**Product**

An outer centring ring with an O-ring, for KF50 vacuum flange joints. It lines the two flanges up by their rims and seals between them.

**Who needs it**

Operators of distillation plant, forelines and exhaust lines, who open these joints often and sometimes run them above atmospheric pressure.

**Must fit**

- Two KF50 flanges (ISO 2861): rim 75 mm across and 3 mm thick, back sloping at 15°, counterbore 52.2 mm across in the face
- Faces 3.9 mm apart when clamped
- A hinged KF50 clamp with a wing nut, groove root 79 mm across or more

**Goals**

- Either side may face either flange.
- Both flanges stay located while the clamp is put on.
- Flange axes end up within 1 mm of each other.
- The seal does not depend on how hard the nut is turned.
- The O-ring stays in the ring during handling, and can be changed on site by hand.
- Flange sealing faces are not marked.

**Duty and environment**

- Vacuum to 1e-7 mbar; helium leak below 1e-8 mbar l/s
- Overpressure to 4 bar gauge
- Service from -15 to 150 °C; joints are made up at -15 to 30 °C
- Inside: ethanol vapour
- Outside: splashes of ethanol, heat transfer oil, and acid or alkaline cleaning agents
- No grease

**Volume**

2,000 a year.

---

## What the joint asks of the ring

The flanges and clamp fix most of the space. The ring has to fill a 3.9 mm gap, reach over two 75 mm rims and stay inside a 79 mm clamp root. That leaves 2 mm a side for play, wall and heat growth.

The load cases are:

- **Overpressure.** 4 bar pushes the O-ring outward into the ring. The clamp carries the force that parts the flanges, taken over the fitted O-ring's 57.9 mm centre circle: 0.4 MPa × π/4 × 57.9² ≈ 1,050 N.
- **Vacuum.** The atmosphere pushes the O-ring inward with 0.1 MPa × 3.9 mm ≈ 0.4 N per mm of its length.
- **Clamping.** The nut is tightened by hand to an unknown force, so the flanges need a solid stop.
- **Heat and cold.** The ring must slip over the rims at -15 °C and fit inside the clamp at 150 °C.

## A T section with the flanges stopping on its stem

A flat web lies between the flange faces. A band round it carries a thin lip on each side, and each lip locates one rim. The O-ring sits inside the web. The section is the same above and below, so the ring fits either way up.

The web is 3.9 mm thick and sets the squeeze. Once the flanges touch it, a harder turn of the nut loads the web and hardly changes the squeeze on the rubber.

## Which O-ring reaches both faces

The cord must be thicker than 3.9 mm, and its sealing band must miss the 52.2 mm counterbore. I estimate the band by treating the squeezed cord as a flat strip with round ends and the same area.

| Standard O-ring | Result in the 3.9 mm gap | Verdict |
|---|---|---|
| 3.53 mm cord | Thinner than the gap | Cannot seal |
| 6.99 mm cord | 44% squeeze | Too much |
| 50.17 × 5.33 | Band starts at about 51 mm, over the counterbore | Fails |
| 56.52 × 5.33 | Seals, but leaves about a fifth less web to stop the flanges | Second choice |
| 53.34 × 5.33 (size 330) | 27% squeeze; band starts at about 54 mm | Chosen |

With the cord at 5.33 ±0.13 mm and the web at 3.9 ±0.05 mm, the squeeze stays between 24 and 30%. The bore is open, so the rubber can bulge inward. With the largest cord and the thinnest web the band starts at about 53 mm, and a flange 0.4 mm off centre brings the counterbore's edge out as far. That pairing must be checked on a joint; if the two overlap, the 56.52 × 5.33 O-ring must be used, with the seat and web bore widened to suit.

## A ring that does not mark steel

| Ring material | For | Against |
|---|---|---|
| Stainless steel | Stiff, does not creep | Can scratch the sealing faces |
| Aluminium | Light, easily turned | Alkaline cleaners attack it |
| Polypropylene | Resists the cleaners | Too soft at 150 °C |
| PEEK | Creeps less than PTFE | Costs far more than PTFE |
| PTFE | Soft on steel, resists every listed splash | Creeps, and grows a lot with heat |

I choose PTFE. The ring's section is about 29 mm², so at 4 bar the mean hoop stress is 0.4 × 63.2 × 3.9 / (2 × 29) ≈ 1.7 MPa, leaving out the rubber's friction on the flanges. Creep is the price. The web offers about 1,400 mm² between 62 and 75 mm, so each kilonewton of clamp force adds about 0.7 MPa.

## Keeping the O-ring in without glue

A plain bore would hold the O-ring by friction alone. A square groove is no better: with the same lands it would be only 3.4 mm wide, and the 5.33 mm cord would bear mainly on its two edges and the middle of its floor.

The seat is therefore an arc of 2.65 mm radius, close to the cord's own 2.665 mm. Its mouth is 62 mm across and its root 63.2 mm, so each edge catches the O-ring by 0.6 mm a side. A land of 0.27 mm blunts each edge.

The O-ring measures 64 mm outside when free, and 63.28 mm at its smallest. The 63.2 ±0.05 mm root therefore grips every one. The interference is 1.25%, and 0.05 to 2.4% at the limits.

## Lips between a cold rim and a hot clamp

**Bore.** PTFE shrinks by about 0.7% from 23 to -15 °C. The lip bore is 75.6 mm, +0.1/-0.05. The smallest bore comes down to 75.02 mm over a steel rim of 74.95 mm, so it still slips on.

**Wall.** The lip is 0.6 mm thick, which makes the ring 76.8 mm across. At 150 °C PTFE has grown by about 1.7%, and the largest ring (76.9 mm) reaches 78.2 mm in a 79.1 mm clamp root. That leaves 0.45 mm a side. A ring made up at 30 °C can sit 0.4 mm off centre on the rims, half of its 0.8 mm play, and still clears without overpressure. A 1 mm wall would reach 79.0 mm, leave 0.05 mm a side and touch the root.

**Height.** The free O-ring stands 0.7 mm proud of each web face. The lip stands 1.55 mm, so the rim is guided before it meets rubber. After the 0.1 mm lead-in, about 0.7 mm of straight lip is over the rim. A 1 mm lip would leave only 0.2 mm. A 3 mm lip would touch the clamp's sloping sides; this one clears them by about 0.9 mm when hot and off centre.

A 0.2 mm radius at each lip's root sits under the flange's broken edge.

## Making 2,000 a year

| Piece | Material | Process | What it asks of the shape |
|---|---|---|---|
| Outer ring | PTFE | Turned from sintered tube, parted off, then the second recess in soft jaws | All surfaces round one axis; a shallow seat that a small tool reaches; light cuts on the lips |
| O-ring | Base-resistant FKM, 75 Shore A | Bought, size 330 to ISO 3601-1 | A standard size |

PTFE does not flow like an ordinary melt, so injection moulding is out. Turning suits the volume and the 0.05 mm tolerances on web and seat. PTFE changes size sharply near 19 °C, so the ring is gauged at 23 °C.

The O-ring is ordered deflashed and post-cured, to lower its outgassing. Its rubber is a base-resistant grade, since hot alkali that seeps past the web would attack common FKM.

## Putting it together

1. Clean both pieces and lay the ring down, either way up.
2. Bend the O-ring to an oval and start one side in the seat.
3. Press the rest in without twisting it.
4. Check that it stands evenly proud on both sides and stays in when shaken.

## Check against the brief

| Target | Verdict |
|---|---|
| Fits flanges and 3.9 mm gap | Met: web 3.9 ±0.05 mm; play on the rims 0.55 to 0.7 mm at 23 °C. Not shown at the limits: that the seal misses the counterbore |
| Fits a 79 mm clamp root | Met by the sums without overpressure: at 150 °C the largest ring leaves 0.45 mm a side, and it sits at most 0.4 mm off centre when made up. To be tried on a hot joint in case the ring shifts. Its stretch at 4 bar must be worked out from PTFE's creep at 150 °C; if it reaches the root, the ring needs a stiffer material |
| Either way up | Met |
| Flanges located until clamped | Partly met: 0.7 mm of straight lip, less the flange's edge break, centres them, but they must be held square by hand. Question to the buyer: is that acceptable? If not, the flanges need a support besides the ring, since lips taller by the 0.9 mm left beside the clamp's sloping sides would still let them tilt |
| Axes within 1 mm | Met: 0.75 mm at 23 °C, about 0.8 mm at 30 °C |
| Seal independent of the nut | Met when new, once both faces touch the web; creep to be tested |
| O-ring stays in, changed by hand | Retention met by at least 0.5 mm a side; hand change to be tested |
| Faces not marked | Met: PTFE and rubber are softer than steel |
| 1e-7 mbar, leak below 1e-8 mbar l/s | To be tested |
| 4 bar gauge | To be tested, also together with 150 °C |
| -15 to 150 °C | Slips over a 75.0 mm rim, with only about 0.07 mm of play at -15 °C; sealing to be tested |
| Ethanol and splashes | Met by the PTFE; the base-resistant FKM is to be tested in the cleaning agents and hot ethanol vapour and at -15 °C. It costs more than common FKM and may stiffen sooner in the cold |
| No grease | Met: fitted dry |
| 2,000 a year | Met by turning |

The weak spots:

- **Creep.** The web thins under the clamp. Below 3.82 mm the squeeze on the largest cord passes 30%, and the ring is discarded. How soon that happens at 150 °C is open; if too soon, the web needs a PTFE filled against creep.
- **No inner support ring.** Under vacuum only friction and the O-ring's own stiffness hold it outward. Whether they suffice is open; if the O-ring moves inward on test, a support ring must be added. In return, no gas is trapped behind a second ring.
- **Thin lips.** At 0.6 mm they bend easily. They locate the flanges and do not carry pipes. 
- **Hot joints.** At 150 °C the play on a rim grows to about 1.8 mm, so the joint must be made up cool.

Still open:

- **O-ring rubber, web and lip wall.** The tests of the rubber, creep, vacuum and overpressure, the check that the seal misses the counterbore and the trial on a hot joint hold up release.
- **Holding the flanges square.** The model that follows has no support for this. It holds up release until the buyer has answered.

design.py (build123d, millimetres) builds the pieces and their assembly, and ends with product, the parts list, where each made piece names the folder of its shop programs. Its other words: bodies: what moves as one, the first standing still; joins: how the copies of a body hold; order: each copy with the way it comes from, and how far; part_of: the larger machine; yearly: how many are made in a year; spec: the ratings, loads, sizes and flows of such a product; tolerances: datums, sizes and fits that matter, by piece.

FILE: design.py
"""KF50 outer centering ring: a PTFE ring of T section round an FKM O-ring."""
from build123d import *


FLANGE_D = 75  # KF50 flange rim, ISO 2861
LIP_PLAY = 0.6  # at 23 C; PTFE shrinks 0.7% down to -15 C and still slips over the rim
LIP_BORE = FLANGE_D + LIP_PLAY
LIP_WALL = 0.6  # thin, so that a ring 0.4 off centre on the rims still clears the clamp at 150 C
OUTER_D = LIP_BORE + 2 * LIP_WALL  # clears the 79 to 80 root of a KF50 clamp's groove, also at 150 C
HEIGHT = 7
WEB = 3.9  # gap between the clamped flanges, ISO 2861
WEB_BORE = 62
LIP_HEIGHT = (HEIGHT - WEB) / 2
LEAD_IN = 0.1  # short, so that 0.7 of straight lip holds each rim before the clamp closes
EDGE_BREAK = 0.1  # on the band's two edges
CORNER_R = 0.2  # at the lip's root, under the flange's broken edge

O_RING_BORE = 53.34  # size 330, ISO 3601-1
CORD = 5.33  # base-resistant FKM, 75 Shore A; squeezed 27% when the flanges stop on the web

SEAT_D = 63.2  # grips every O-ring in tolerance, 63.28 to 64.72 outside
SEAT_R = 2.65  # cradles the cord and leaves a land of 0.27 at each edge


def make_outer_ring():
    with BuildPart() as ring:
        with BuildSketch():
            Circle(OUTER_D / 2)
            Circle(WEB_BORE / 2, mode=Mode.SUBTRACT)
        extrude(amount=HEIGHT / 2, both=True)
        chamfer(ring.edges().filter_by(GeomType.CIRCLE).group_by(SortBy.RADIUS)[-1], EDGE_BREAK)

        # A recess for each flange
        with BuildSketch(Plane.XY.offset(WEB / 2), Plane.YX.offset(WEB / 2)):
            Circle(LIP_BORE / 2)
        extrude(amount=LIP_HEIGHT, mode=Mode.SUBTRACT)
        lip_edges = ring.edges().filter_by(GeomType.CIRCLE).group_by(SortBy.RADIUS)[1]
        lower_mouth, *corners, upper_mouth = lip_edges.sort_by(Axis.Z)
        chamfer([lower_mouth, upper_mouth], LEAD_IN)
        fillet(corners, CORNER_R)

        # Concave seat, behind whose two edges the O-ring snaps
        Torus(SEAT_D / 2 - SEAT_R, SEAT_R, mode=Mode.SUBTRACT)
    return ring.part


def make_o_ring():
    with BuildPart() as o_ring:
        Torus((O_RING_BORE + CORD) / 2, CORD / 2)  # at its free size, 0.4 into the seat that it presses on
    return o_ring.part


if __name__ == "__main__":
    outer_ring = make_outer_ring()
    o_ring = make_o_ring()
    assembly = Compound(children=[
        Location((0, 0, HEIGHT / 2)) * outer_ring,  # Outer ring-1
        Location((0, 0, HEIGHT / 2)) * o_ring,  # O-ring-1
    ])

product = {
    "name": "KF50 outer centering ring with O-ring",
    "yearly": 2000,
    "part_of": "KF50 vacuum flange joint",
    "pieces": {
        "Outer ring": {"folder": "outer_ring", "material": "PTFE", "finish": "white plastic"},
        "O-ring": {"bought": f"ORING {O_RING_BORE}x{CORD}", "material": "rubber FKM", "finish": "#728452 rubber", "grams": 8},
    },
    "bodies": {"seal": ["Outer ring-1", "O-ring-1"]},
    "joins": [["O-ring-1", "Outer ring-1", "snap"]],
    "order": [
        {"put": ["Outer ring-1"]},
        {"put": ["O-ring-1"], "from": [0, 0, 1], "travel": HEIGHT},  # bent to an oval and sprung into the seat
    ],
    "tolerances": {
        "Outer ring": {  # gauged at 23 C
            "general": "ISO 2768-mK",
            "datums": [[(WEB_BORE + LIP_BORE) / 4, 0, WEB / 2], [LIP_BORE / 2, 0, (WEB + LIP_HEIGHT) / 2]],
            "features": [
                {"at": [LIP_BORE / 2, 0, (WEB + LIP_HEIGHT) / 2], "size": [-0.05, 0.1]},
                {"at": [LIP_BORE / 2, 0, -(WEB + LIP_HEIGHT) / 2], "size": [-0.05, 0.1], "position": 0.1},
                {"at": [(WEB_BORE + LIP_BORE) / 4, 0, -WEB / 2], "place": 0.05, "ra": 0.8},  # keeps the squeeze under 30%
                {"at": [SEAT_D / 2, 0, 0], "size": [-0.05, 0.05]},  # the seat's root, by ball-tipped groove gauge
                {"at": [WEB_BORE / 2, 0, WEB / 2 - 0.1], "size": [-0.1, 0.1]},  # keeps a land beside the seat
                {"at": [OUTER_D / 2, 0, 0], "size": [-0.1, 0.1]},
            ],
        },
    },
    "spec": {
        "size": [OUTER_D, OUTER_D, HEIGHT],
        "grams": 22,
        # Outer type: each KF50 flange (ISO 2861) lies on the web and is centred by its 75 rim, not by its recess.
        # It goes between two clamped flanges and does not fit a flat-wall port.
        "mates": [
            ["Outer ring-1", "KF50 ring", [0, 0, HEIGHT - LIP_HEIGHT], [0, 0, 1]],
            ["Outer ring-1", "KF50 ring", [0, 0, LIP_HEIGHT], [0, 0, -1]],
        ],
        "vacuum": ["O-ring-1"],
        "wetted": ["O-ring-1", "Outer ring-1"],  # the PTFE lies on the air side and meets only splashes
        "meets": ["ethanol", "heat transfer oil"],
        "mbar": 1e-7,
        "bar": 4,  # gauge; not proved by a pressure test
        "bake_c": 150,
        "range_c": [-15, 150],
        "celsius": [-15, 150],
    },
}
